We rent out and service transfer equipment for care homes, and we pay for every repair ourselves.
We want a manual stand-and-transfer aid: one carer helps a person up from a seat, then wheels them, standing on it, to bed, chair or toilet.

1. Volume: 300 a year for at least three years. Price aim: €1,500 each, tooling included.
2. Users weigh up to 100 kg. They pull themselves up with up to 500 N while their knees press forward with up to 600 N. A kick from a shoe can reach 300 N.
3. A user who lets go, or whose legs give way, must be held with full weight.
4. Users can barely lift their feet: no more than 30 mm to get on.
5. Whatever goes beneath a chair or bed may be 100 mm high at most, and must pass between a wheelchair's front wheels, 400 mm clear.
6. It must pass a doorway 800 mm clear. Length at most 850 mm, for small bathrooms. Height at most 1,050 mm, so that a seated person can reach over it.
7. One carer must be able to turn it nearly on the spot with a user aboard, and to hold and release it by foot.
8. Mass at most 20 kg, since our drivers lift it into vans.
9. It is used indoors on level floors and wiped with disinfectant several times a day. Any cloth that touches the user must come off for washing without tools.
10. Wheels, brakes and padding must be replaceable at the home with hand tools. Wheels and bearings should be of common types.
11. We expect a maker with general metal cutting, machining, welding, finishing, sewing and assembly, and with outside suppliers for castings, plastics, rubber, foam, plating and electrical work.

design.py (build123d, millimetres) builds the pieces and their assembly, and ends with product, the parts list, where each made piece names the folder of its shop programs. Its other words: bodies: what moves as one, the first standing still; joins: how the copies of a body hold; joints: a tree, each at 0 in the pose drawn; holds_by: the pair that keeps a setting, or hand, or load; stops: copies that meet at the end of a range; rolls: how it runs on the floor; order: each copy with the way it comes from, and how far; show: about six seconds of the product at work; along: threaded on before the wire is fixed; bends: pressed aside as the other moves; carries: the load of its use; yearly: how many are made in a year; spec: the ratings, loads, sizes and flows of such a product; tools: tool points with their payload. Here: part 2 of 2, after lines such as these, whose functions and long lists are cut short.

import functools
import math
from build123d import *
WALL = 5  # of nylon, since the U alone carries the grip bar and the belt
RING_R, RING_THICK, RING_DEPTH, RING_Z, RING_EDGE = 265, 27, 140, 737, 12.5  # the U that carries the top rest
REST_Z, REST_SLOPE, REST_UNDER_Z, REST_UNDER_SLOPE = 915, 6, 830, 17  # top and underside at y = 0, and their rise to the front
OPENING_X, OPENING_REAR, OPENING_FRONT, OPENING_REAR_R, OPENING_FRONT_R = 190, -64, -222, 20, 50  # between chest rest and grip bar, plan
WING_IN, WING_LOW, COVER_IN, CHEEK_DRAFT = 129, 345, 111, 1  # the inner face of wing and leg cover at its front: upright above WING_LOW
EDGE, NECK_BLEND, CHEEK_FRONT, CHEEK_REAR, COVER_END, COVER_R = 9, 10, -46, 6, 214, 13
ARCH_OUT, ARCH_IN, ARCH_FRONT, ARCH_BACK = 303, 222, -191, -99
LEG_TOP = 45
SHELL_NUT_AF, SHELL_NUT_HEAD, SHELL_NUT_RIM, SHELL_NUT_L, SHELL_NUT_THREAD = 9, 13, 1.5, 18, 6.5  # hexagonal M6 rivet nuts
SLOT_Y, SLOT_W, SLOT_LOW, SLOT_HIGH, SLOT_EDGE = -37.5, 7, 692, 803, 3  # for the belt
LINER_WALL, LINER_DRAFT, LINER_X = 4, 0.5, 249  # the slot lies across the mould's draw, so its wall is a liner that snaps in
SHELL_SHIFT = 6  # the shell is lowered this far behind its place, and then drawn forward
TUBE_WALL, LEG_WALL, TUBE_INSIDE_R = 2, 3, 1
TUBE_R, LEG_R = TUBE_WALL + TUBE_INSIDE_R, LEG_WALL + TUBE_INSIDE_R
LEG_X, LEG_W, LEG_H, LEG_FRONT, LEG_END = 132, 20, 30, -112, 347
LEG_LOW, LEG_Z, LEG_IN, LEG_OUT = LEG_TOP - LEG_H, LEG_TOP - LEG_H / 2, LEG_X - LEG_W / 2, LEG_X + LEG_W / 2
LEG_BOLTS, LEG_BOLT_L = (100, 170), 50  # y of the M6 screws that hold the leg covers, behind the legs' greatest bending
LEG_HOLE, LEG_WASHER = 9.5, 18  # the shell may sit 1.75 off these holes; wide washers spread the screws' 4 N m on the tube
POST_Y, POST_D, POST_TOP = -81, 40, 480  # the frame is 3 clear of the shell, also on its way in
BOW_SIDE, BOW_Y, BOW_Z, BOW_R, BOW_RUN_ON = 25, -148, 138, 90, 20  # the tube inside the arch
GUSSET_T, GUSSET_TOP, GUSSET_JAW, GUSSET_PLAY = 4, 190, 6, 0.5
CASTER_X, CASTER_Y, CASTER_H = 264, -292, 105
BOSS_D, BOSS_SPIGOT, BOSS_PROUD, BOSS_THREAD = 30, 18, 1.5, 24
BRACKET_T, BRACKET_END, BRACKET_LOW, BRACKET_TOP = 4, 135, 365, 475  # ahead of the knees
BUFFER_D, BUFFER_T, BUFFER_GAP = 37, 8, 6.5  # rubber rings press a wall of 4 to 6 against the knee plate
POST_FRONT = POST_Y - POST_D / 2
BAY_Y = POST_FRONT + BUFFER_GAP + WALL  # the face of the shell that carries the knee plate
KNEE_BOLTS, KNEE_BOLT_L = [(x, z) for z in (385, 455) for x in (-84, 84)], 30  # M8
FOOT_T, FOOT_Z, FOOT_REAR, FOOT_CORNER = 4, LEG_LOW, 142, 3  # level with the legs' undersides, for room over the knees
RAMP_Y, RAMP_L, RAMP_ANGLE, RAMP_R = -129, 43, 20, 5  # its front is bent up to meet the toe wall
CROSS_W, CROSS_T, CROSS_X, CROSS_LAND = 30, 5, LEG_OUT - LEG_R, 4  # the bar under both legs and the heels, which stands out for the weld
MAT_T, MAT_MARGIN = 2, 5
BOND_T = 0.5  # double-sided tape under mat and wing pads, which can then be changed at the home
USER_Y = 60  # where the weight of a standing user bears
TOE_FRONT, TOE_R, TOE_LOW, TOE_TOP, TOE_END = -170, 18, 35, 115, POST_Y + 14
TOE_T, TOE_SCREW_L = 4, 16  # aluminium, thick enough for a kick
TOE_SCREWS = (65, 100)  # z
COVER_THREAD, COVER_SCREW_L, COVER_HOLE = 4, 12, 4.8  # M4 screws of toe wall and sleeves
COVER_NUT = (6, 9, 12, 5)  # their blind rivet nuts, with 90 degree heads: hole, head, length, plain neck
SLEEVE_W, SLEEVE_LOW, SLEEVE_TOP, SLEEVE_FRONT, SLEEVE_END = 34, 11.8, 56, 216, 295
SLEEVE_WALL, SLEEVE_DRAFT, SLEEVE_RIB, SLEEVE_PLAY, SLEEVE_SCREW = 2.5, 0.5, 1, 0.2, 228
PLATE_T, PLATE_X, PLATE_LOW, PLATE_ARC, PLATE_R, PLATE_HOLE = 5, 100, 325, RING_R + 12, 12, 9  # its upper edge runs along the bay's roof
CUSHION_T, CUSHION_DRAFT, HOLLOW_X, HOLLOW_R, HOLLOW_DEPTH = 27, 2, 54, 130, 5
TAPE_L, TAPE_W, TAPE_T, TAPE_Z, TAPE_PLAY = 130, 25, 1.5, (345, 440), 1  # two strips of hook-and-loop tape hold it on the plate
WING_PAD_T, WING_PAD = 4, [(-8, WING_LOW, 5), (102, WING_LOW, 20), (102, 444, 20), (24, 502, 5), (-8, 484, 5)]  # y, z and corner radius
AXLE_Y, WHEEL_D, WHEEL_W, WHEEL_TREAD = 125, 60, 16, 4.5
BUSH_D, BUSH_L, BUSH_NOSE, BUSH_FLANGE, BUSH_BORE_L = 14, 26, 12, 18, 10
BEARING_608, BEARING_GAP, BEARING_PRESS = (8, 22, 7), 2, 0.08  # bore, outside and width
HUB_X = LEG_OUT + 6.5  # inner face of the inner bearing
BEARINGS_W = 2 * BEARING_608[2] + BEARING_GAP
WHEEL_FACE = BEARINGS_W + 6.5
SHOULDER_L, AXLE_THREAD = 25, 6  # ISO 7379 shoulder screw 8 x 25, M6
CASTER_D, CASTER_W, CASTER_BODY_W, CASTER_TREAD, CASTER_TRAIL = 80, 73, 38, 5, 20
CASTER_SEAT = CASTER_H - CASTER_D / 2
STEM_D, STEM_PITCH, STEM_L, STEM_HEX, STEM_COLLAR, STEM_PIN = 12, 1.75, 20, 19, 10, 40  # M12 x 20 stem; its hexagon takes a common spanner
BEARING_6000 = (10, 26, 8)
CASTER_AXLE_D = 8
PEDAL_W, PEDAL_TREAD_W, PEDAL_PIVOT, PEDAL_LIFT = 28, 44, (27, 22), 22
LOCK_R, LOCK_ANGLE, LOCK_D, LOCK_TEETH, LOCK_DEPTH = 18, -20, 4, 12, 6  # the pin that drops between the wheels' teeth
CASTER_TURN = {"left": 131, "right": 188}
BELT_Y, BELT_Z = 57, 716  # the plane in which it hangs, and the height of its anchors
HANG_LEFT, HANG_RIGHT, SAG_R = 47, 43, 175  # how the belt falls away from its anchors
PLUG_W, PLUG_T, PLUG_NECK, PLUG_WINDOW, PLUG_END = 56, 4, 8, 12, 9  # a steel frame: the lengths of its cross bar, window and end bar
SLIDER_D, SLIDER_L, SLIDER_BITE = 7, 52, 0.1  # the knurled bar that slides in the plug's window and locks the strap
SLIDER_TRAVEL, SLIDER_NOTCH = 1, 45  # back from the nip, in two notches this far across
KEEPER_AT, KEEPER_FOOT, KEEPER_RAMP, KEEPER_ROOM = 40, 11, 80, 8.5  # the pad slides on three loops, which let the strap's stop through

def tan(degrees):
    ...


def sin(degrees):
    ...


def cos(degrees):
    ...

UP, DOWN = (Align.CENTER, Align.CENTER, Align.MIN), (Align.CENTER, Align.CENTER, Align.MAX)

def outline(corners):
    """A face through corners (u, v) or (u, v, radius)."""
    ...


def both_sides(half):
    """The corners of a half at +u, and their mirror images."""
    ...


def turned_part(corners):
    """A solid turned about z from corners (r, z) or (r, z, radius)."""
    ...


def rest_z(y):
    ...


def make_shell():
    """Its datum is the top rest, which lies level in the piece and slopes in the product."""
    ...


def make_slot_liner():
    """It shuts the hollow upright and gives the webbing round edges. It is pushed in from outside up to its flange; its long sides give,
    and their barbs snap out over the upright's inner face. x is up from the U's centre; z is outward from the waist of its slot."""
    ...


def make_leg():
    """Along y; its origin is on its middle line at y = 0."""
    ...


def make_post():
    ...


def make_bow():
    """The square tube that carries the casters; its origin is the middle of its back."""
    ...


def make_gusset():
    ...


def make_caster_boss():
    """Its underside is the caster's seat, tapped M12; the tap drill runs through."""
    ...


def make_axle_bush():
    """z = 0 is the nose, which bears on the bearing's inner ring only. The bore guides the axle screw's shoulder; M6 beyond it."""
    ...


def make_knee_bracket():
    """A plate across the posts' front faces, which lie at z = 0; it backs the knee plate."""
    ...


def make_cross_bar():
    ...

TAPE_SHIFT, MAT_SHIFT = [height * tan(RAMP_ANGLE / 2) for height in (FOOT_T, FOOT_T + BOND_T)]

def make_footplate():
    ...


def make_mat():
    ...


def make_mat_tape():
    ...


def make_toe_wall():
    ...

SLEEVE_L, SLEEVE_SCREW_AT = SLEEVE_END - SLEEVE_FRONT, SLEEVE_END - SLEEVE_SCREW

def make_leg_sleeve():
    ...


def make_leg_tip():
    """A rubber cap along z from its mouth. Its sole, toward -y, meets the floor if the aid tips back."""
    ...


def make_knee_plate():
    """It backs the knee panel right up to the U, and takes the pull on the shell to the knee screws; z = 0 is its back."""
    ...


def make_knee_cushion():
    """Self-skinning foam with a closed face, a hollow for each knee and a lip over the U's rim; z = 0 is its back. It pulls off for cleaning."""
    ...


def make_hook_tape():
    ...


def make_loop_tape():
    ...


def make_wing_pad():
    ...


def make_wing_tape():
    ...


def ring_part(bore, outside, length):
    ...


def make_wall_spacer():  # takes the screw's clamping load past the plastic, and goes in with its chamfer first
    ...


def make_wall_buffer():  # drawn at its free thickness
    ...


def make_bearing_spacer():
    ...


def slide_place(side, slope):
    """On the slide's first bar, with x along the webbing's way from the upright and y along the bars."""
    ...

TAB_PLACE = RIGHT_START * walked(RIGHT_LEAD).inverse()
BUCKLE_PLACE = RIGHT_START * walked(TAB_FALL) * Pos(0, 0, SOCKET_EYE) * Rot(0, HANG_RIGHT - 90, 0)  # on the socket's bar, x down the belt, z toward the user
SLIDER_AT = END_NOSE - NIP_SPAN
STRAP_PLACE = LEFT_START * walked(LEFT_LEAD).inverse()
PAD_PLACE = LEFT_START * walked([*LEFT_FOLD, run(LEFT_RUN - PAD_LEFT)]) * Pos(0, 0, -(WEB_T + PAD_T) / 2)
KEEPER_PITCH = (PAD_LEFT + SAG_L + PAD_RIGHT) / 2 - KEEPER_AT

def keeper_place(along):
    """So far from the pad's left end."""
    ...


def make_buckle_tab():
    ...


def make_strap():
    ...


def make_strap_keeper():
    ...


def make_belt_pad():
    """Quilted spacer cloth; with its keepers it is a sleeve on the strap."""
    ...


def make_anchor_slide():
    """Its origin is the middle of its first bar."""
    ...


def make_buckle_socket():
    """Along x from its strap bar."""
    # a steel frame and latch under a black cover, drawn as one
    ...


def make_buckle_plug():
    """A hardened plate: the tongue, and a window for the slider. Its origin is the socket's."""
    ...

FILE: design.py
def make_belt_slider():
    """Along y; its forked ends ride on the sides of the plug's window."""
    with BuildPart() as slider:
        Cylinder(SLIDER_D / 2, SLIDER_L, rotation=(90, 0, 0))
        with Locations(*[(0, side * (SLIDER_NOTCH - 0.2 + SLIDER_L) / 2, 0) for side in (-1, 1)]):
            Box(SLIDER_D, SLIDER_L, PLUG_T + 0.2, mode=Mode.SUBTRACT)
    return slider.part


# ================================================================ casters, bought
STEM_TOP = CASTER_SEAT - STEM_COLLAR
RACE_Z = STEM_TOP - BEARING_6000[2]
ACROSS = (90, 0, 0)


def lock_pin_at(lift):
    """x and z of the lock pin when the pedal is lifted by so many degrees."""
    arm = Vector(LOCK_R * cos(LOCK_ANGLE), LOCK_R * sin(LOCK_ANGLE)) - Vector(PEDAL_PIVOT)
    return tuple(Vector(PEDAL_PIVOT) + arm.rotate(Axis.Z, lift))[:2]


def make_caster_stem():
    """z = 0 is its seat."""
    pin, foot = BEARING_6000[0] / 2, -STEM_COLLAR - STEM_PIN
    with BuildPart() as stem:
        add(turned_part([(0, STEM_L), (STEM_D / 2 - 1, STEM_L), (STEM_D / 2, STEM_L - 1), (STEM_D / 2, 0), (7.5, 0), (7.5, -STEM_COLLAR), (pin, -STEM_COLLAR),
                         (pin, foot + 2), (pin + 2, foot + 2), (pin + 2, foot), (0, foot)]))
        with BuildSketch():
            RegularPolygon(STEM_HEX / 2, 6, major_radius=False)
        extrude(amount=0.5 - STEM_COLLAR)
    return stem.part


def make_caster_body():
    half, rim, foot = CASTER_BODY_W / 2, CASTER_D / 2 - 1.5, STEM_TOP - STEM_PIN
    with BuildPart() as body:
        Cylinder(rim, CASTER_BODY_W, rotation=ACROSS)
        fillet(body.edges().filter_by(GeomType.CIRCLE), 1.5)
        with Locations((-CASTER_TRAIL, 0, 0)):  # the column that turns on the stem
            add(turned_part([(0, -16), (half - 0.5, -16, 12), (half - 0.5, STEM_TOP, 3), (0, STEM_TOP)]))
            add(turned_part([(0, foot - 0.3), (7.3, foot - 0.3), (7.3, foot + 2.1), (5.05, foot + 2.1), (5.05, RACE_Z - 1), (10, RACE_Z - 1), (10, RACE_Z),
                             (BEARING_6000[1] / 2, RACE_Z), (BEARING_6000[1] / 2, STEM_TOP), (0, STEM_TOP)]), mode=Mode.SUBTRACT)
        with BuildSketch(Plane.XZ):  # room for the pedal
            add(outline([(10, -14), (45, -14), (45, 45), (16, 45), (16, 20), (10, 8)]))
        extrude(amount=PEDAL_W / 2 + 0.3, both=True, mode=Mode.SUBTRACT)
        with BuildSketch(Plane.XZ):  # the slots whose ends stop the lock pin
            SlotArc(Edge.make_three_point_arc(*[lock_pin_at(PEDAL_LIFT * k / 2) for k in range(3)]), LOCK_D + 0.04)
        extrude(amount=half, both=True, mode=Mode.SUBTRACT)
        with Locations((PEDAL_PIVOT[0], 0, PEDAL_PIVOT[1])):
            Cylinder(2, PEDAL_W + 2, rotation=ACROSS)
        Cylinder(CASTER_AXLE_D / 2, CASTER_BODY_W, rotation=ACROSS, mode=Mode.SUBTRACT)
    return body.part


CASTER_WHEEL_IN = CASTER_BODY_W / 2 + 0.5
CASTER_AXLE_END = CASTER_W / 2 - 3


def make_caster_axle():
    """Along z, with a head at each end that keeps the wheel on."""
    r, end = CASTER_AXLE_D / 2, CASTER_AXLE_END
    return turned_part([(0, -end), (r + 1.5, -end), (r + 1.5, 1.5 - end), (r, 1.5 - end), (r, end - 1.5), (r + 1.5, end - 1.5), (r + 1.5, end), (0, end)])


def make_caster_wheel():
    """Along z from the caster's middle. Its hub has the teeth that the lock pin drops between."""
    rim, bore, face, end = CASTER_D / 2 - CASTER_TREAD, CASTER_AXLE_D / 2 + 0.05, CASTER_W / 2, CASTER_AXLE_END
    root, floor = LOCK_R - LOCK_D / 2 - 0.5, CASTER_WHEEL_IN + LOCK_DEPTH
    with BuildPart() as wheel:
        add(turned_part([(bore, CASTER_WHEEL_IN), (root, CASTER_WHEEL_IN), (root, floor), (rim - 2.5, floor), (rim - 2.5, CASTER_WHEEL_IN), (rim, CASTER_WHEEL_IN),
                         (rim, face, 1), (12, face + 0.5), (10.5, face - 0.3), (0, face + 0.3), (0, end + 0.2), (bore + 1.7, end + 0.2), (bore + 1.7, end - 1.6), (bore, end - 1.6)]))
        with BuildSketch(Plane.XY.offset(CASTER_WHEEL_IN)):
            with PolarLocations(LOCK_R - 0.5, LOCK_TEETH, start_angle=180 / LOCK_TEETH):
                Rectangle(7, 3.6)
        extrude(amount=LOCK_DEPTH)
    return wheel.part


def tyre(diameter, tread, start, end):
    return turned_part([(diameter / 2 - tread, start), (diameter / 2, start, 2.5), (diameter / 2, end, 2.5), (diameter / 2 - tread, end)])


def make_caster_tyre():
    return tyre(CASTER_D, CASTER_TREAD, CASTER_WHEEL_IN, CASTER_W / 2 - 1)


def make_caster_pedal():
    """A rocker: the broad tread sets the brake, and the tab above it lets go."""
    x, z = lock_pin_at(0)
    with BuildPart() as pedal:
        with BuildSketch(Plane.XZ):
            add(outline([(x - 4.5, z - 4.5, 3), (x + 5, z - 4.5, 3), (38, 1), (50, 1), (50, 6), (44, 9, 8), (34, 30, 20), (32, 45, 2), (27, 45, 2), (21, 24, 8)]))
        extrude(amount=PEDAL_W / 2, both=True)
        with BuildSketch(Plane.YZ):
            add(outline(both_sides([(PEDAL_W / 2 + 1, -20), (PEDAL_W / 2 + 1, 44, 13)])))
        extrude(amount=70, mode=Mode.INTERSECT)
        with BuildSketch(Plane.XY.offset(1)):
            add(outline([(42, -PEDAL_TREAD_W / 2, 2), (60, -PEDAL_TREAD_W / 2, 15), (60, PEDAL_TREAD_W / 2, 15), (42, PEDAL_TREAD_W / 2, 2)]))
        extrude(amount=5)
        with Locations((PEDAL_PIVOT[0], 0, PEDAL_PIVOT[1])):
            Cylinder(2.1, PEDAL_W, rotation=ACROSS, mode=Mode.SUBTRACT)
        with Locations((x, 0, z)):
            Cylinder(LOCK_D / 2, PEDAL_W, rotation=ACROSS, mode=Mode.SUBTRACT)
    return pedal.part


def make_caster_lock_pin():
    with BuildPart() as pin:
        Cylinder(LOCK_D / 2, 2 * (CASTER_WHEEL_IN + LOCK_DEPTH - 1), rotation=ACROSS)
    return pin.part


def bearing_inner(bore, outside, width):
    return ring_part(bore, bore + 0.32 * (outside - bore), width)


def bearing_outer(bore, outside, width):
    # the balls and seals are drawn as one with the outer ring
    seal, ring = (bore + 0.32 * (outside - bore)) / 2 + 0.05, outside / 2 - 0.15 * (outside - bore)
    return turned_part([(seal, 0.3), (ring, 0.3), (ring, 0), (outside / 2, 0), (outside / 2, width), (ring, width), (ring, width - 0.3), (seal, width - 0.3)])


def make_swivel_inner_ring():
    return bearing_inner(*BEARING_6000)


def make_swivel_outer_ring():
    return bearing_outer(*BEARING_6000)


# ================================================================ rear wheels, bought; along z from the inner bearing's face
def make_bearing_inner_ring():
    return bearing_inner(*BEARING_608)


def make_bearing_outer_ring():
    return bearing_outer(*BEARING_608)


def make_wheel_centre():
    seat, width, rim, hub = (BEARING_608[1] - BEARING_PRESS) / 2, BEARING_608[2], WHEEL_D / 2 - WHEEL_TREAD, 14
    inner = WHEEL_FACE - WHEEL_W
    return turned_part([(seat + 0.4, 0), (hub, 0), (hub, inner + 7, 2), (rim - 3, inner + 7, 2), (rim - 3, inner), (rim, inner), (rim, WHEEL_FACE + 0.5, 1),
                        (seat + 0.5, WHEEL_FACE + 0.5), (seat + 0.5, BEARINGS_W + 0.5), (seat, BEARINGS_W), (seat, width + BEARING_GAP), (seat - 1.5, width + BEARING_GAP),
                        (seat - 1.5, width), (seat, width), (seat, 0.4)])


def make_wheel_tyre():
    return tyre(WHEEL_D, WHEEL_TREAD, WHEEL_FACE - WHEEL_W, WHEEL_FACE)


def make_hub_cap():
    r, face = (BEARING_608[1] - BEARING_PRESS) / 2 + 0.5, WHEEL_FACE + 0.5
    return turned_part([(0, face), (r, face), (r, BEARINGS_W + 1.5), (r - 0.5, BEARINGS_W + 1), (r - 1.5, BEARINGS_W + 1), (r - 1.5, face - 1), (0, face - 1)])


# ================================================================ fasteners
WELD_NUT_AF, WELD_NUT_H, WELD_NUT_PILOT, WELD_NUT_PILOT_L = 14, 6.5, 10.4, 0.9  # DIN 929 M8
WASHER_T = 1.6
BUTTON_HEADS = {4: (7.6, 2.2, 2.5), 6: (10.5, 3.3, 4), 8: (14, 4.4, 5)}  # ISO 7380: head, its height, key


def button_screw(d, length):
    head, height, key = BUTTON_HEADS[d]
    with BuildPart() as screw:
        with BuildSketch(Plane.XZ):
            with BuildLine():
                Polyline((0.2 * head + 0.4, height), (0, height), (0, -length), (d / 2 - 0.5, -length), (d / 2, 0.5 - length), (d / 2, 0), (head / 2, 0), (head / 2, 0.15 * height))
                RadiusArc((head / 2, 0.15 * height), (0.2 * head + 0.4, height), -0.6 * head)
            make_face()
        revolve(axis=Axis.Z)
        with BuildSketch(Plane.XY.offset(height)):
            RegularPolygon(key / 2, 6, major_radius=False)
        extrude(amount=-0.6 * height, mode=Mode.SUBTRACT)
    return screw.part


def make_knee_screw():
    return button_screw(8, KNEE_BOLT_L)


def make_leg_screw():
    """ISO 7380-2, with a flange."""
    with BuildPart() as screw:
        add(button_screw(6, LEG_BOLT_L))
        Cylinder(13.6 / 2, 1.2, align=UP)
    return screw.part


def make_toe_screw():
    return button_screw(COVER_THREAD, TOE_SCREW_L)


def make_sleeve_screw():
    return button_screw(COVER_THREAD, COVER_SCREW_L)


def make_washer_m8():
    return ring_part(8.4, 16, WASHER_T)


def make_leg_washer():
    return ring_part(6.4, LEG_WASHER, WASHER_T)


def make_weld_nut():
    with BuildPart() as nut:
        with BuildSketch():
            RegularPolygon(WELD_NUT_AF / 2, 6, major_radius=False)
        extrude(amount=WELD_NUT_H)
        Cylinder(WELD_NUT_PILOT / 2, WELD_NUT_PILOT_L, align=DOWN)
        Cylinder(8 / 2, 4 * WELD_NUT_H, mode=Mode.SUBTRACT)
    return nut.part


# Setting folds a rivet nut's neck to a bead behind the wall; both kinds are drawn unset
def make_shell_nut():
    """z = 0 is the face of its head. Its hexagon can't turn in the wall."""
    with BuildPart() as nut:
        Cylinder(SHELL_NUT_HEAD / 2, SHELL_NUT_RIM, align=DOWN)
        with BuildSketch():
            RegularPolygon(SHELL_NUT_AF / 2 - 0.05, 6, major_radius=False)
        extrude(amount=-SHELL_NUT_L)
        Cylinder(7.2 / 2, SHELL_NUT_L - SHELL_NUT_THREAD, align=DOWN, mode=Mode.SUBTRACT)
        Cylinder(6 / 2, SHELL_NUT_L, align=DOWN, mode=Mode.SUBTRACT)
    return nut.part


def make_cover_nut():
    """z = 0 is the face of its head."""
    bore, head, length, neck = COVER_NUT
    body, tapped, plain = bore / 2 - 0.05, COVER_THREAD / 2, 0.55 * COVER_THREAD
    return turned_part([(plain, 0), (head / 2, 0), (body, body - head / 2), (body, 0.4 - length), (body - 0.4, -length), (tapped, -length), (tapped, -neck), (plain, -neck)])


def make_axle_screw():
    """z = 0 is the end of its shoulder."""
    top = SHOULDER_L + 5.5
    with BuildPart() as screw:
        add(turned_part([(0, top), (6, top), (6.5, top - 0.5), (6.5, SHOULDER_L), (4, SHOULDER_L), (4, 0.3), (3.7, 0), (2.3, 0), (2.3, -2.6), (3, -2.6),
                         (3, -10.4), (2.4, -11), (0, -11)]))
        with BuildSketch(Plane.XY.offset(top)):
            RegularPolygon(2, 6, major_radius=False)
        extrude(amount=-3.3, mode=Mode.SUBTRACT)
    return screw.part


def make_tube_plug():
    """For the leg's front end, which lies on z = 0."""
    inside = (LEG_W - 2 * LEG_WALL, LEG_H - 2 * LEG_WALL)
    with BuildPart() as plug:
        with BuildSketch():
            RectangleRounded(LEG_W, LEG_H, LEG_R)
        extrude(amount=4)
        fillet(plug.edges().group_by(Axis.Z)[-1], 1.6)
        with BuildSketch():
            RectangleRounded(inside[0] - 2.4, inside[1] - 2.4, 0.5)
        extrude(amount=-13)
        with BuildSketch(*[Plane.XY.offset(-2.8 * k) for k in range(1, 5)]):  # oversize ribs that fold over in the tube, drawn as they sit
            RectangleRounded(*inside, TUBE_INSIDE_R)
        extrude(amount=0.9)
        with BuildSketch():
            RectangleRounded(inside[0] - 5.6, inside[1] - 5.6, 0.5)
        extrude(amount=-13, mode=Mode.SUBTRACT)
    return plug.part


# ================================================================ places
SIDES = {"left": -1, "right": 1}
CASTERS = [Location((side * CASTER_X, CASTER_Y, CASTER_D / 2), (0, 0, CASTER_TURN[name])) * Pos(CASTER_TRAIL, 0, 0) for name, side in SIDES.items()]
STEMS = [Pos(side * CASTER_X, CASTER_Y, CASTER_H) for side in SIDES.values()]
CASTER_WHEELS = [caster * Rot(0, -LOCK_ANGLE, 0) * Rot(90 * hand, 0, 0) for caster in CASTERS for hand in (1, -1)]
HUBS = [Location((side * HUB_X, AXLE_Y, LEG_Z), (0, 90 * side, 0)) for side in SIDES.values()]
BEARINGS = [hub * Pos(0, 0, z) for hub in HUBS for z in (0, BEARING_608[2] + BEARING_GAP)]
KNEE_PLACES = [Location((x, BAY_Y, z), (-90, 0, 0)) for x, z in KNEE_BOLTS]  # z toward the user
LEG_PLACES = [Location((side * LEG_X, y, LEG_TOP), (180, 0, 0)) for side in SIDES.values() for y in LEG_BOLTS]  # z toward the floor
TOE_PLACES = [Location((side * LEG_IN, POST_Y, z), (0, -90 * side, 0)) for side in SIDES.values() for z in TOE_SCREWS]  # z toward the feet
SLEEVE_PLACES = [Location((side * LEG_X, SLEEVE_SCREW, LEG_LOW), (180, 0, 0)) for side in SIDES.values()]
LINER_PLACES = [Plane((side * LINER_X, SLOT_Y, RING_Z), x_dir=(0, 0, 1), z_dir=(side, 0, 0)).location for side in SIDES.values()]
WING_TAPE_PLACES, WING_PLACES = [[Location((side * (WING_IN - CHEEK_FRONT * tan(CHEEK_DRAFT)), 0, 0), (0, 0, -side * CHEEK_DRAFT))
                                  * Plane.YZ.offset(-side * deep - (1 + side) * thick / 2).location for side in SIDES.values()]
                                 for deep, thick in ((0, BOND_T), (BOND_T, WING_PAD_T))]
KNEE_PLANE = Plane((0, BAY_Y, 0), x_dir=(-1, 0, 0), z_dir=(0, 1, 0))
TAPE_PLACES = [KNEE_PLANE.location * Pos(0, z, PLATE_T) for z in TAPE_Z]

if __name__ == "__main__":
    leg, post, gusset, boss, bush, sleeve, tip = make_leg(), make_post(), make_gusset(), make_caster_boss(), make_axle_bush(), make_leg_sleeve(), make_leg_tip()
    wing_pad, wall_spacer, wall_buffer, bearing_spacer = make_wing_pad(), make_wall_spacer(), make_wall_buffer(), make_bearing_spacer()
    liner, slide, leg_washer, keeper = make_slot_liner(), make_anchor_slide(), make_leg_washer(), make_strap_keeper()
    hook_tape, loop_tape, wing_tape = make_hook_tape(), make_loop_tape(), make_wing_tape()
    stem, body, axle, pedal, lock_pin = make_caster_stem(), make_caster_body(), make_caster_axle(), make_caster_pedal(), make_caster_lock_pin()
    caster_wheel, caster_tyre, swivel_inner, swivel_outer = make_caster_wheel(), make_caster_tyre(), make_swivel_inner_ring(), make_swivel_outer_ring()
    centre, wheel_tyre, cap, inner_ring, outer_ring = make_wheel_centre(), make_wheel_tyre(), make_hub_cap(), make_bearing_inner_ring(), make_bearing_outer_ring()
    knee_screw, leg_screw, toe_screw, sleeve_screw, axle_screw = make_knee_screw(), make_leg_screw(), make_toe_screw(), make_sleeve_screw(), make_axle_screw()
    washer_m8, weld_nut, shell_nut, cover_nut, plug = make_washer_m8(), make_weld_nut(), make_shell_nut(), make_cover_nut(), make_tube_plug()
    assembly = Compound(children=[
        Rot(-REST_SLOPE, 0, 0) * make_shell(),  # Shell-1
        *[place * liner for place in LINER_PLACES],  # Slot liner
        *[Pos(side * LEG_X, 0, LEG_Z) * leg for side in SIDES.values()],  # Leg
        *[Location((side * LEG_X, POST_Y, LEG_TOP), (0, 0, 90 - 90 * side)) * post for side in SIDES.values()],  # Post
        Pos(0, BOW_Y, BOW_Z) * make_bow(),  # Bow-1
        *[Plane.YZ.offset(x).location * gusset for x in (-LEG_IN, LEG_IN - GUSSET_T)],  # Gusset
        *[place * boss for place in STEMS],  # Caster boss
        *[hub * bush for hub in HUBS],  # Axle bush
        Plane.XZ.offset(-POST_FRONT).location * make_knee_bracket(),  # Knee bracket-1
        *[place * Location((0, 0, -WALL - BUFFER_GAP - BRACKET_T), (180, 0, 0)) * weld_nut for place in KNEE_PLACES],  # Weld nut
        Pos(0, FOOT_REAR + CROSS_LAND - CROSS_W / 2, FOOT_Z - CROSS_T / 2) * make_cross_bar(),  # Cross bar-1
        Pos(0, RAMP_Y, FOOT_Z) * make_footplate(),  # Footplate-1
        Pos(0, RAMP_Y + TAPE_SHIFT, FOOT_Z + FOOT_T) * make_mat_tape(),  # Mat tape-1
        Pos(0, RAMP_Y + MAT_SHIFT, FOOT_Z + FOOT_T + BOND_T) * make_mat(),  # Mat-1
        Pos(0, 0, TOE_LOW) * make_toe_wall(),  # Toe wall-1
        *[place * cover_nut for place in TOE_PLACES + SLEEVE_PLACES],  # Cover nut
        *[place * Pos(0, 0, TOE_T) * toe_screw for place in TOE_PLACES],  # Toe screw
        *[Location((side * LEG_X, LEG_FRONT, LEG_Z), (90, 0, 0)) * plug for side in SIDES.values()],  # Tube plug
        *[Plane.XZ.location * Pos(side * LEG_X, LEG_Z, -SLEEVE_END) * sleeve for side in SIDES.values()],  # Leg sleeve
        *[place * Pos(0, 0, LEG_LOW - SLEEVE_LOW - SLEEVE_SCREW_AT * tan(SLEEVE_DRAFT)) * sleeve_screw for place in SLEEVE_PLACES],  # Sleeve screw
        *[Plane((side * LEG_X, SLEEVE_END, LEG_Z), x_dir=(-1, 0, 0), z_dir=(0, 1, 0)).location * tip for side in SIDES.values()],  # Leg tip
        *[place * shell_nut for place in LEG_PLACES],  # Shell nut
        *[place * Pos(0, 0, LEG_H) * leg_washer for place in LEG_PLACES],  # Leg washer
        *[place * Pos(0, 0, LEG_H + WASHER_T) * leg_screw for place in LEG_PLACES],  # Leg screw
        *[place * Pos(0, 0, -WALL - BUFFER_GAP) * wall_buffer for place in KNEE_PLACES],  # Wall buffer
        *[place * Rot(180, 0, 0) * wall_spacer for place in KNEE_PLACES],  # Wall spacer
        KNEE_PLANE.location * make_knee_plate(),  # Knee plate-1
        *[place * Pos(0, 0, PLATE_T) * washer_m8 for place in KNEE_PLACES],  # Knee washer
        *[place * Pos(0, 0, PLATE_T + WASHER_T) * knee_screw for place in KNEE_PLACES],  # Knee screw
        KNEE_PLANE.offset(PLATE_T).location * make_knee_cushion(),  # Knee cushion-1
        *[place * hook_tape for place in TAPE_PLACES],  # Hook tape
        *[place * Pos(0, 0, TAPE_T) * loop_tape for place in TAPE_PLACES],  # Loop tape
        *[place * wing_tape for place in WING_TAPE_PLACES],  # Wing tape
        *[place * wing_pad for place in WING_PLACES],  # Wing pad
        *[hub * centre for hub in HUBS],  # Wheel centre
        *[hub * wheel_tyre for hub in HUBS],  # Wheel tyre
        *[hub * cap for hub in HUBS],  # Hub cap
        *[place * inner_ring for place in BEARINGS],  # Bearing inner ring
        *[place * outer_ring for place in BEARINGS],  # Bearing outer ring
        *[hub * Pos(0, 0, BEARING_608[2]) * bearing_spacer for hub in HUBS],  # Bearing spacer
        *[hub * Pos(0, 0, BEARINGS_W - SHOULDER_L) * axle_screw for hub in HUBS],  # Axle screw
        *[place * stem for place in STEMS],  # Caster stem
        *[place * Pos(0, 0, RACE_Z - CASTER_SEAT) * swivel_inner for place in STEMS],  # Swivel inner ring
        *[place * Pos(0, 0, RACE_Z - CASTER_SEAT) * swivel_outer for place in STEMS],  # Swivel outer ring
        *[caster * body for caster in CASTERS],  # Caster body
        *[caster * Rot(*ACROSS) * axle for caster in CASTERS],  # Caster axle
        *[place * caster_wheel for place in CASTER_WHEELS],  # Caster wheel
        *[place * caster_tyre for place in CASTER_WHEELS],  # Caster tyre
        *[caster * pedal for caster in CASTERS],  # Caster pedal
        *[caster * Pos(lock_pin_at(0)[0], 0, lock_pin_at(0)[1]) * lock_pin for caster in CASTERS],  # Caster lock pin
        *[slide_place(side, slope) * slide for side, slope in ((-1, HANG_LEFT), (1, 90))],  # Anchor slide
        TAB_PLACE * make_buckle_tab(),  # Buckle tab-1
        BUCKLE_PLACE * make_buckle_socket(),  # Buckle socket-1
        BUCKLE_PLACE * make_buckle_plug(),  # Buckle plug-1
        STRAP_PLACE * make_strap(),  # Strap-1
        PAD_PLACE * make_belt_pad(),  # Belt pad-1
        *[keeper_place(KEEPER_AT + k * KEEPER_PITCH) * keeper for k in range(3)],  # Strap keeper
        BUCKLE_PLACE * Pos(SLIDER_AT, 0, 0) * make_belt_slider(),  # Belt slider-1
    ])


# ================================================================ product
def made(folder, material, finish):
    return {"folder": folder, "material": material, "finish": finish}


def bought(name, material, finish, grams, thread=None):
    piece = {"bought": name, "material": material, "finish": finish, "grams": grams}
    return {**piece, "threads": [thread]} if thread else piece


def thread(male, d, pitch, start, end):
    return {"male": male, "d": d, "pitch": pitch, "from": [0, 0, start], "to": [0, 0, end]}


def copies(name, count):
    return [f"{name}-{n}" for n in range(1, count + 1)]


def xyz(vector):
    return [round(value, 4) for value in vector]


def hinge(name, on, moves, place, axis, **more):
    at = place.position
    return {"name": name, "type": "hinge", "on": on, "moves": moves, "at": xyz(at), "axis": xyz((place * Pos(*axis)).position - at), **more}


def put(names, way=None, travel=None, **more):
    step = {"put": [names] if isinstance(names, str) else names, **more}
    return {**step, "from": xyz(way), "travel": travel} if way else step


STAINLESS, BRUSHED, HARDENED, WEBBING, WHITE = "stainless steel 304", "stainless steel", "alloy steel 42CrMo4", "#5a5860 fabric", "#ecece8"
CASTER = "twin-wheel medical caster 80 mm, brake pedal, stem M12 x 20, 75 kg"
WHEEL = "wheel 60 x 16, polyurethane tread, seats for two 608 bearings, hub cap, 80 kg"
TAPE = f"self-adhesive hook-and-loop tape {TAPE_W} x {TAPE_L}, mated pair"
BOND = f"strong double-sided acrylic foam tape, {BOND_T} thick"
BUCKLE = "steel push-button belt buckle with locking-bar adjuster, for 40 mm webbing, 5 kN"
HANDS = list(enumerate(SIDES.items(), 1))  # copy number, name and sign of each side
ABOVE, BELOW, AHEAD, BEHIND = (0, 0, 1), (0, 0, -1), (0, -1, 0), (0, 1, 0)
BELT_UP = (cos(HANG_RIGHT), 0, sin(HANG_RIGHT))


def caster_bodies(n, name):
    return {f"{name} caster": [f"Caster body-{n}", f"Swivel outer ring-{n}", f"Caster axle-{n}"],
            f"{name} pedal": [f"Caster pedal-{n}", f"Caster lock pin-{n}"],
            **{f"{name} twin {k}": [f"Caster wheel-{2 * n - 2 + k}", f"Caster tyre-{2 * n - 2 + k}"] for k in (1, 2)}}


def caster_joints(n, name):
    caster = CASTERS[n - 1]
    return [hinge(f"{name} swivel", "frame", f"{name} caster", STEMS[n - 1], (0, 0, 1)),
            hinge(f"{name} brake", f"{name} caster", f"{name} pedal", caster * Pos(PEDAL_PIVOT[0], 0, PEDAL_PIVOT[1]), (0, -1, 0),
                  range=[0, PEDAL_LIFT], holds_by=[f"Caster pedal-{n}", f"Caster body-{n}"]),
            *[hinge(f"{name} front wheel {k}", f"{name} caster", f"{name} twin {k}", CASTER_WHEELS[2 * n - 3 + k] * Pos(0, 0, CASTER_WHEEL_IN),
                    (0, 0, 3 - 2 * k), after={f"{name} brake": PEDAL_LIFT}) for k in (1, 2)]]


def wheel_copies(n):
    return [f"Wheel centre-{n}", f"Wheel tyre-{n}", f"Hub cap-{n}", f"Bearing outer ring-{2 * n - 1}", f"Bearing outer ring-{2 * n}"]


def wheel_steps(n, side):
    out, inward = (side, 0, 0), (-side, 0, 0)
    inner, outer = [[f"Bearing inner ring-{k}", f"Bearing outer ring-{k}"] for k in (2 * n - 1, 2 * n)]
    return [{"group": f"wheel {n}", "steps": [put([f"Wheel centre-{n}", f"Wheel tyre-{n}"]), put(inner, inward, 20), put(f"Bearing spacer-{n}", out, 30), put(outer, out, 30)]},
            put(f"@wheel {n}", out, 40), put(f"Axle screw-{n}", out, 70), put(f"Hub cap-{n}", out, 20)]


def caster_copies(n, name):
    return [f"Caster stem-{n}", f"Swivel inner ring-{n}", *[copy for body in caster_bodies(n, name).values() for copy in body]]


def both(joint, value):
    return {f"{name} {joint}": value for name in SIDES}


def casters_trail(degrees):
    """The swivels' angles at which both casters trail that way, counted from +x."""
    return {f"{name} swivel": degrees - CASTER_TURN[name] for name in SIDES}


product = {
    "name": "Stand-and-transfer aid",
    "yearly": 300,
    "pieces": {
        "Shell": made("shell", "PA6", f"{WHITE} plastic"),
        "Slot liner": made("slot_liner", "PA6", f"{WHITE} plastic"),
        "Leg": made("leg", STAINLESS, BRUSHED),

        "Post": made("post", STAINLESS, BRUSHED),
        "Bow": made("bow", STAINLESS, BRUSHED),
        "Gusset": made("gusset", STAINLESS, BRUSHED),
        "Caster boss": {**made("caster_boss", STAINLESS, BRUSHED), "threads": [thread(False, STEM_D, STEM_PITCH, 0, BOSS_THREAD)]},
        "Axle bush": {**made("axle_bush", STAINLESS, BRUSHED), "threads": [thread(False, AXLE_THREAD, 1, -BUSH_BORE_L, -BUSH_L)]},
        "Knee bracket": made("knee_bracket", STAINLESS, BRUSHED),
        "Cross bar": made("cross_bar", STAINLESS, BRUSHED),
        "Footplate": made("footplate", STAINLESS, BRUSHED),
        "Mat": made("mat", "rubber EPDM", "dark grey rubber"),
        "Toe wall": made("toe_wall", "aluminium 5052-H32", f"{WHITE} paint"),
        "Leg sleeve": made("leg_sleeve", "PP", f"{WHITE} plastic"),
        "Leg tip": made("leg_tip", "rubber EPDM", "#8a8886 rubber"),
        "Wall spacer": made("wall_spacer", STAINLESS, BRUSHED),
        "Wall buffer": made("wall_buffer", "rubber EPDM", "black rubber"),
        "Bearing spacer": made("bearing_spacer", STAINLESS, BRUSHED),
        "Knee plate": made("knee_plate", "aluminium 5052-H32", "aluminium"),
        "Knee cushion": made("knee_cushion", "foam", "#2a2a2c foam"),
        "Wing pad": made("wing_pad", "foam", "#2a2a2c foam"),
        "Buckle tab": made("buckle_tab", "fabric", WEBBING),
        "Strap": made("strap", "fabric", WEBBING),
        "Strap keeper": made("strap_keeper", "fabric", WEBBING),
        "Belt pad": made("belt_pad", "fabric", WEBBING),
        "Hook tape": bought(TAPE, "fabric", "black fabric", 1.5),
        "Loop tape": bought(TAPE, "fabric", "black fabric", 1.5),
        "Mat tape": bought(f"{BOND}, cut to the mat", "foam", "#2a2a2c foam", 28),
        "Wing tape": bought(f"{BOND}, cut to the wing pad", "foam", "#2a2a2c foam", 6),
        "Anchor slide": bought("forged three-bar slide for 40 mm webbing, hardened, 5 kN", HARDENED, "chrome", 27),
        "Buckle socket": bought(BUCKLE, HARDENED, "black plastic", 52),
        "Buckle plug": bought(BUCKLE, HARDENED, "chrome", 42),
        "Belt slider": bought(BUCKLE, HARDENED, "chrome", 13),
        "Caster stem": bought(CASTER, "steel", "zinc steel", 67, thread(True, STEM_D, STEM_PITCH, 0, STEM_L)),
        "Swivel inner ring": bought(CASTER, "steel", "steel", 6),
        "Swivel outer ring": bought(CASTER, "steel", "steel", 13),
        "Caster body": bought(CASTER, "PA6", f"{WHITE} plastic", 130),
        "Caster axle": bought(CASTER, "steel", "zinc steel", 30),
        "Caster wheel": bought(CASTER, "PA6", f"{WHITE} plastic", 60),
        "Caster tyre": bought(CASTER, "TPU", "#3c3c42 rubber", 18),
        "Caster pedal": bought(CASTER, "PA6", "#9a1c1c plastic", 28),
        "Caster lock pin": bought(CASTER, "steel", "zinc steel", 5),
        "Wheel centre": bought(WHEEL, "PA6", f"{WHITE} plastic", 24),
        "Wheel tyre": bought(WHEEL, "TPU", "#3c3c42 rubber", 12),
        "Hub cap": bought(WHEEL, "PA6", f"{WHITE} plastic", 1),
        "Bearing inner ring": {"bought": "BEARING 608"},
        "Bearing outer ring": {"bought": "BEARING 608"},
        "Axle screw": bought("shoulder screw 8 x 25, M6, ISO 7379, 12.9", "alloy steel 12.9", "blackened steel", 17, thread(True, AXLE_THREAD, 1, -2.6, -11)),
        "Leg screw": bought(f"flanged button head socket screw M6 x {LEG_BOLT_L}, ISO 7380-2, A2-70", STAINLESS, BRUSHED, 11, thread(True, 6, 1, -2, -LEG_BOLT_L)),
        "Leg washer": bought("large or penny washer ISO7093 M6, 18 x 1.6, zinc steel", "mild steel", "zinc steel", 2.79),
        "Shell nut": bought("hexagonal blind rivet nut M6, flat head, sheet 3-6, A2", STAINLESS, BRUSHED, 5.5, thread(False, 6, 1, SHELL_NUT_THREAD - SHELL_NUT_L, -SHELL_NUT_L)),
        "Cover nut": bought("blind rivet nut M4, countersunk head, sheet 1.5-3.5, A2", STAINLESS, BRUSHED, 1.4, thread(False, COVER_THREAD, 0.7, -COVER_NUT[3], -COVER_NUT[2])),
        "Knee screw": {"bought": f"ISO7380 M8x{KNEE_BOLT_L}"},
        "Knee washer": {"bought": "ISO7089 M8"},
        "Weld nut": bought("hexagon weld nut M8, DIN 929, A2", STAINLESS, BRUSHED, 6, thread(False, 8, 1.25, -WELD_NUT_PILOT_L, WELD_NUT_H)),
        "Toe screw": {"bought": f"ISO7380 M{COVER_THREAD}x{TOE_SCREW_L}"},
        "Sleeve screw": {"bought": f"ISO7380 M{COVER_THREAD}x{COVER_SCREW_L}"},
        "Tube plug": bought("ribbed end plug for tube 30 x 20 x 3", "LDPE", "grey plastic", 3.7),
    },
    "bodies": {
        "frame": ["Shell-1"],
        **{body: held for n, (name, side) in HANDS for body, held in caster_bodies(n, name).items()},
        **{f"{name} wheel": wheel_copies(n) for n, (name, side) in HANDS},
        "slider": ["Belt slider-1"],
    },
    "joins": [
        # TIG fillet welds on the frame; the nuts are projection-welded
        *[[one, other, "weld"] for n in (1, 2) for one, other in (
            (f"Leg-{n}", "Cross bar-1"), (f"Leg-{n}", "Footplate-1"), (f"Post-{n}", f"Leg-{n}"), (f"Axle bush-{n}", f"Leg-{n}"), (f"Gusset-{n}", f"Post-{n}"),
            ("Bow-1", f"Gusset-{n}"), (f"Caster boss-{n}", "Bow-1"), ("Knee bracket-1", f"Post-{n}"))],
        ["Cross bar-1", "Footplate-1", "weld"],
        *[[nut, "Knee bracket-1", "weld"] for nut in copies("Weld nut", 4)],
        # every screw and both caster stems go in with medium thread locker, and are listed by their threads alone
        *[[nut, "Shell-1", "crimp"] for nut in copies("Shell nut", 4)],
        *[[nut, tube, "crimp"] for nut, tube in zip(copies("Cover nut", 6), ("Post-1", "Post-1", "Post-2", "Post-2", "Leg-1", "Leg-2"))],
        *[[f"{piece}-{n}", f"Leg-{n}", "press"] for n in (1, 2) for piece in ("Leg tip", "Tube plug")],
        *[[f"Bearing outer ring-{k}", f"Wheel centre-{(k + 1) // 2}", "press"] for k in (1, 2, 3, 4)],
        *[["Mat tape-1", other, "glue"] for other in ("Footplate-1", "Mat-1")],
        # the cushion hangs on the tapes' hooks and loops alone, and peels off with no screw undone
        *[[f"{half}-{n}", back, "glue"] for n in (1, 2) for half, back in (("Hook tape", "Knee plate-1"), ("Loop tape", "Knee cushion-1"))],
        *[[f"Wing tape-{n}", other, "glue"] for n in (1, 2) for other in ("Shell-1", f"Wing pad-{n}")],
        *[[liner, "Shell-1", "snap"] for liner in copies("Slot liner", 2)],  # the sealant that shuts the gap round each is not drawn
        *[[ring, "Knee bracket-1", "glue"] for ring in copies("Wall buffer", 4)],
        # each end of the belt is hitched round its upright and locked by its slide, and comes off for washing
        *[[end, other, "tie"] for n, end in ((1, "Strap-1"), (2, "Buckle tab-1")) for other in (f"Slot liner-{n}", f"Anchor slide-{n}")],
        ["Strap-1", "Buckle plug-1", "tie"],  # no knot: it is wound round the slider and nipped against the plug
        # the tab's eye and the strap's stop are stitched on their own laps, which is no join of two pieces
        ["Buckle tab-1", "Buckle socket-1", "linked"],
        # each keeper makes a closed loop with the pad, and the strap runs freely through; the pad is limp, so its sliding is no joint
        *[[keeper, "Belt pad-1", "sew"] for keeper in copies("Strap keeper", 3)],
        ["Strap keeper-2", "Strap-1", "linked"],
    ],
    "joints": [
        *[joint for n, (name, side) in HANDS for joint in caster_joints(n, name)],
        *[hinge(f"{name} rear wheel", "frame", f"{name} wheel", HUBS[n - 1] * Pos(0, 0, BEARINGS_W / 2), (0, 0, side)) for n, (name, side) in HANDS],
        # The belt is limp, opens at its buckle, and is let out or drawn up round the slider over 400 in all.
        {"name": "belt slider", "type": "slide", "on": "frame", "moves": "slider", "at": xyz((BUCKLE_PLACE * Pos(SLIDER_AT, 0, 0)).position),
         "axis": xyz(BELT_UP), "range": [0, SLIDER_TRAVEL], "holds_by": ["Belt slider-1", "Strap-1"]},
    ],
    "stops": [
        *[{"joint": f"{name} brake", "at": at, "between": [f"Caster lock pin-{n}", f"Caster body-{n}"]} for n, (name, side) in HANDS for at in (0, PEDAL_LIFT)],
        {"joint": "belt slider", "at": 0, "between": ["Belt slider-1", "Strap-1"]},
        {"joint": "belt slider", "at": SLIDER_TRAVEL, "between": ["Belt slider-1", "Buckle plug-1"]},
    ],
    "bends": [["Strap-1", "Belt slider-1"]],
    "rolls": {"along": list(AHEAD), "wheels": [*[[f"{name} rear wheel", f"Wheel tyre-{n}"] for n, (name, side) in HANDS],
                                               *[[f"{name} front wheel {k}", f"Caster tyre-{2 * n - 2 + k}"] for n, (name, side) in HANDS for k in (1, 2)]]},
    "order": [
        # the frame is welded in a jig, and passivated before its rivet nuts are set
        put("Footplate-1"),
        *[put(f"Leg-{n}", (side, 0, 0), 30) for n, (name, side) in HANDS],
        put("Cross bar-1", BELOW, 20),
        *[put(f"Axle bush-{n}", (side, 0, 0), 30) for n, (name, side) in HANDS],
        put(copies("Post", 2), ABOVE, 30),
        put(copies("Gusset", 2), AHEAD, 60),
        {"group": "bow", "steps": [put("Bow-1"), put(copies("Caster boss", 2), BELOW, 35)]},
        put("@bow", AHEAD, 40),
        {"group": "bracket", "steps": [put("Knee bracket-1"), put(copies("Weld nut", 4), AHEAD, 15)]},
        put("@bracket", AHEAD, 30),
        *[put([f"Cover nut-{2 * n - 1}", f"Cover nut-{2 * n}"], (-side, 0, 0), 20) for n, (name, side) in HANDS],
        put(["Cover nut-5", "Cover nut-6"], BELOW, 15),
        put(copies("Tube plug", 2), AHEAD, 20),
        put("Mat tape-1", ABOVE, 20),
        put("Mat-1", ABOVE, 20),
        put("Toe wall-1", AHEAD, 110),
        *[put([f"Toe screw-{2 * n - 1}", f"Toe screw-{2 * n}"], (-side, 0, 0), 20) for n, (name, side) in HANDS],
        put(copies("Wall buffer", 4), BEHIND, 15),
        # the shell is lowered over it and drawn forward against the buffers
        {"group": "shell", "steps": [
            put("Shell-1"), put(copies("Shell nut", 4), BELOW, 25), *[put(f"Slot liner-{n}", (side, 0, 0), 40) for n, (name, side) in HANDS]]},
        put("@shell", path=[[0, SHELL_SHIFT, 0], [0, 0, 600]]),
        put(copies("Wall spacer", 4), BEHIND, 15),
        put("Knee plate-1", BEHIND, 220),
        put(copies("Knee washer", 4), BEHIND, 30),
        put(copies("Knee screw", 4), BEHIND, 50),
        {"group": "cushion", "steps": [put("Knee cushion-1"), *[put([f"Loop tape-{n}", f"Hook tape-{n}"], AHEAD, 10) for n in (1, 2)]]},
        put("@cushion", BEHIND, 220),
        put(copies("Leg washer", 4), BELOW, 10),
        put(copies("Leg screw", 4), BELOW, 60),
        *[put(f"{piece}-{n}", (-side, 0, 0), 20) for n, (name, side) in HANDS for piece in ("Wing tape", "Wing pad")],
        put(copies("Leg sleeve", 2), BEHIND, 140),
        put(copies("Sleeve screw", 2), BELOW, 15),
        put(copies("Leg tip", 2), BEHIND, 60),
        *[step for n, (name, side) in HANDS for step in wheel_steps(n, side)],
        *[put(caster_copies(n, name), BELOW, 30) for n, (name, side) in HANDS],
        # every seam of the belt is sewn flat on the bench; its two plain ends are then threaded through slides and slots
        {"group": "belt", "steps": [
            {"group": "sleeve", "steps": [put("Belt pad-1"), put(copies("Strap keeper", 3), BELOW, 30)]},
            put("Strap-1"), put("@sleeve", along="Strap-1"),
            put(["Buckle plug-1", "Belt slider-1", "Buckle socket-1"], along="Strap-1"), put("Buckle tab-1", in_place="threaded"),
            put("Anchor slide-1", along="Strap-1"), put("Anchor slide-2", along="Buckle tab-1")]},
        put("@belt", along="Shell-1"),
    ],
    "show": [
        {"move": {"belt slider": SLIDER_TRAVEL}, "seconds": 0.3},
        {"move": {"belt slider": 0}, "seconds": 0.3},
        {"move": both("brake", PEDAL_LIFT), "seconds": 0.5},
        {"move": casters_trail(90), "seconds": 0.7},
        {"move": {"roll": 500}, "seconds": 1.6},
        {"move": casters_trail(270), "seconds": 0.8},
        {"move": {"roll": 0}, "seconds": 1.6},
        {"move": both("brake", 0), "seconds": 0.5},
    ],
    "carries": [{"on": ["Mat-1"], "newtons": 1000}],
    "tools": [{"on": "Mat-1", "at": [0, USER_Y, FOOT_Z + FOOT_T + BOND_T + MAT_T], "payload_kg": 100}],
    "spec": {
        "size": [701, 2 * ARCH_OUT, 942],
        "grams": 16000,
        "loads": [{"on": "Knee cushion-1", "newtons": 600, "way": list(AHEAD)},
                  {"on": "Toe wall-1", "newtons": 300, "way": list(AHEAD), "at": [0, TOE_FRONT + TOE_T, TOE_SCREWS[0]]},
                  {"on": "Mat-1", "newtons": 1000, "way": list(BELOW), "at": [HOLLOW_X, AXLE_Y, FOOT_Z + FOOT_T + BOND_T + MAT_T]},  # all on one heel
                  # 100 kg sinks into the belt, or leans back in it; its ends then pull with 700 N each
                  *[{"on": f"Slot liner-{n}", "newtons": 700, "way": xyz(way), "at": [side * LINER_X, SLOT_Y + SLOT_W / 2, BELT_Z]}
                    for n, (name, side) in HANDS for way in ((-side * cos(45), 0, -sin(45)), (-side * sin(20), cos(20) * cos(30), -cos(20) * sin(30)))],
                  # the user's feet and knees bear against the hands' pull; it is listed without them, and alone it tips the empty aid
                  {"on": "Shell-1", "newtons": 500, "way": list(BEHIND), "at": [0, OPENING_FRONT, round(rest_z(OPENING_FRONT) - RING_EDGE)]},
                  {"on": "Shell-1", "newtons": 500, "way": list(BELOW), "at": [0, OPENING_REAR / 2, round(rest_z(OPENING_REAR / 2))]}],
    },
}
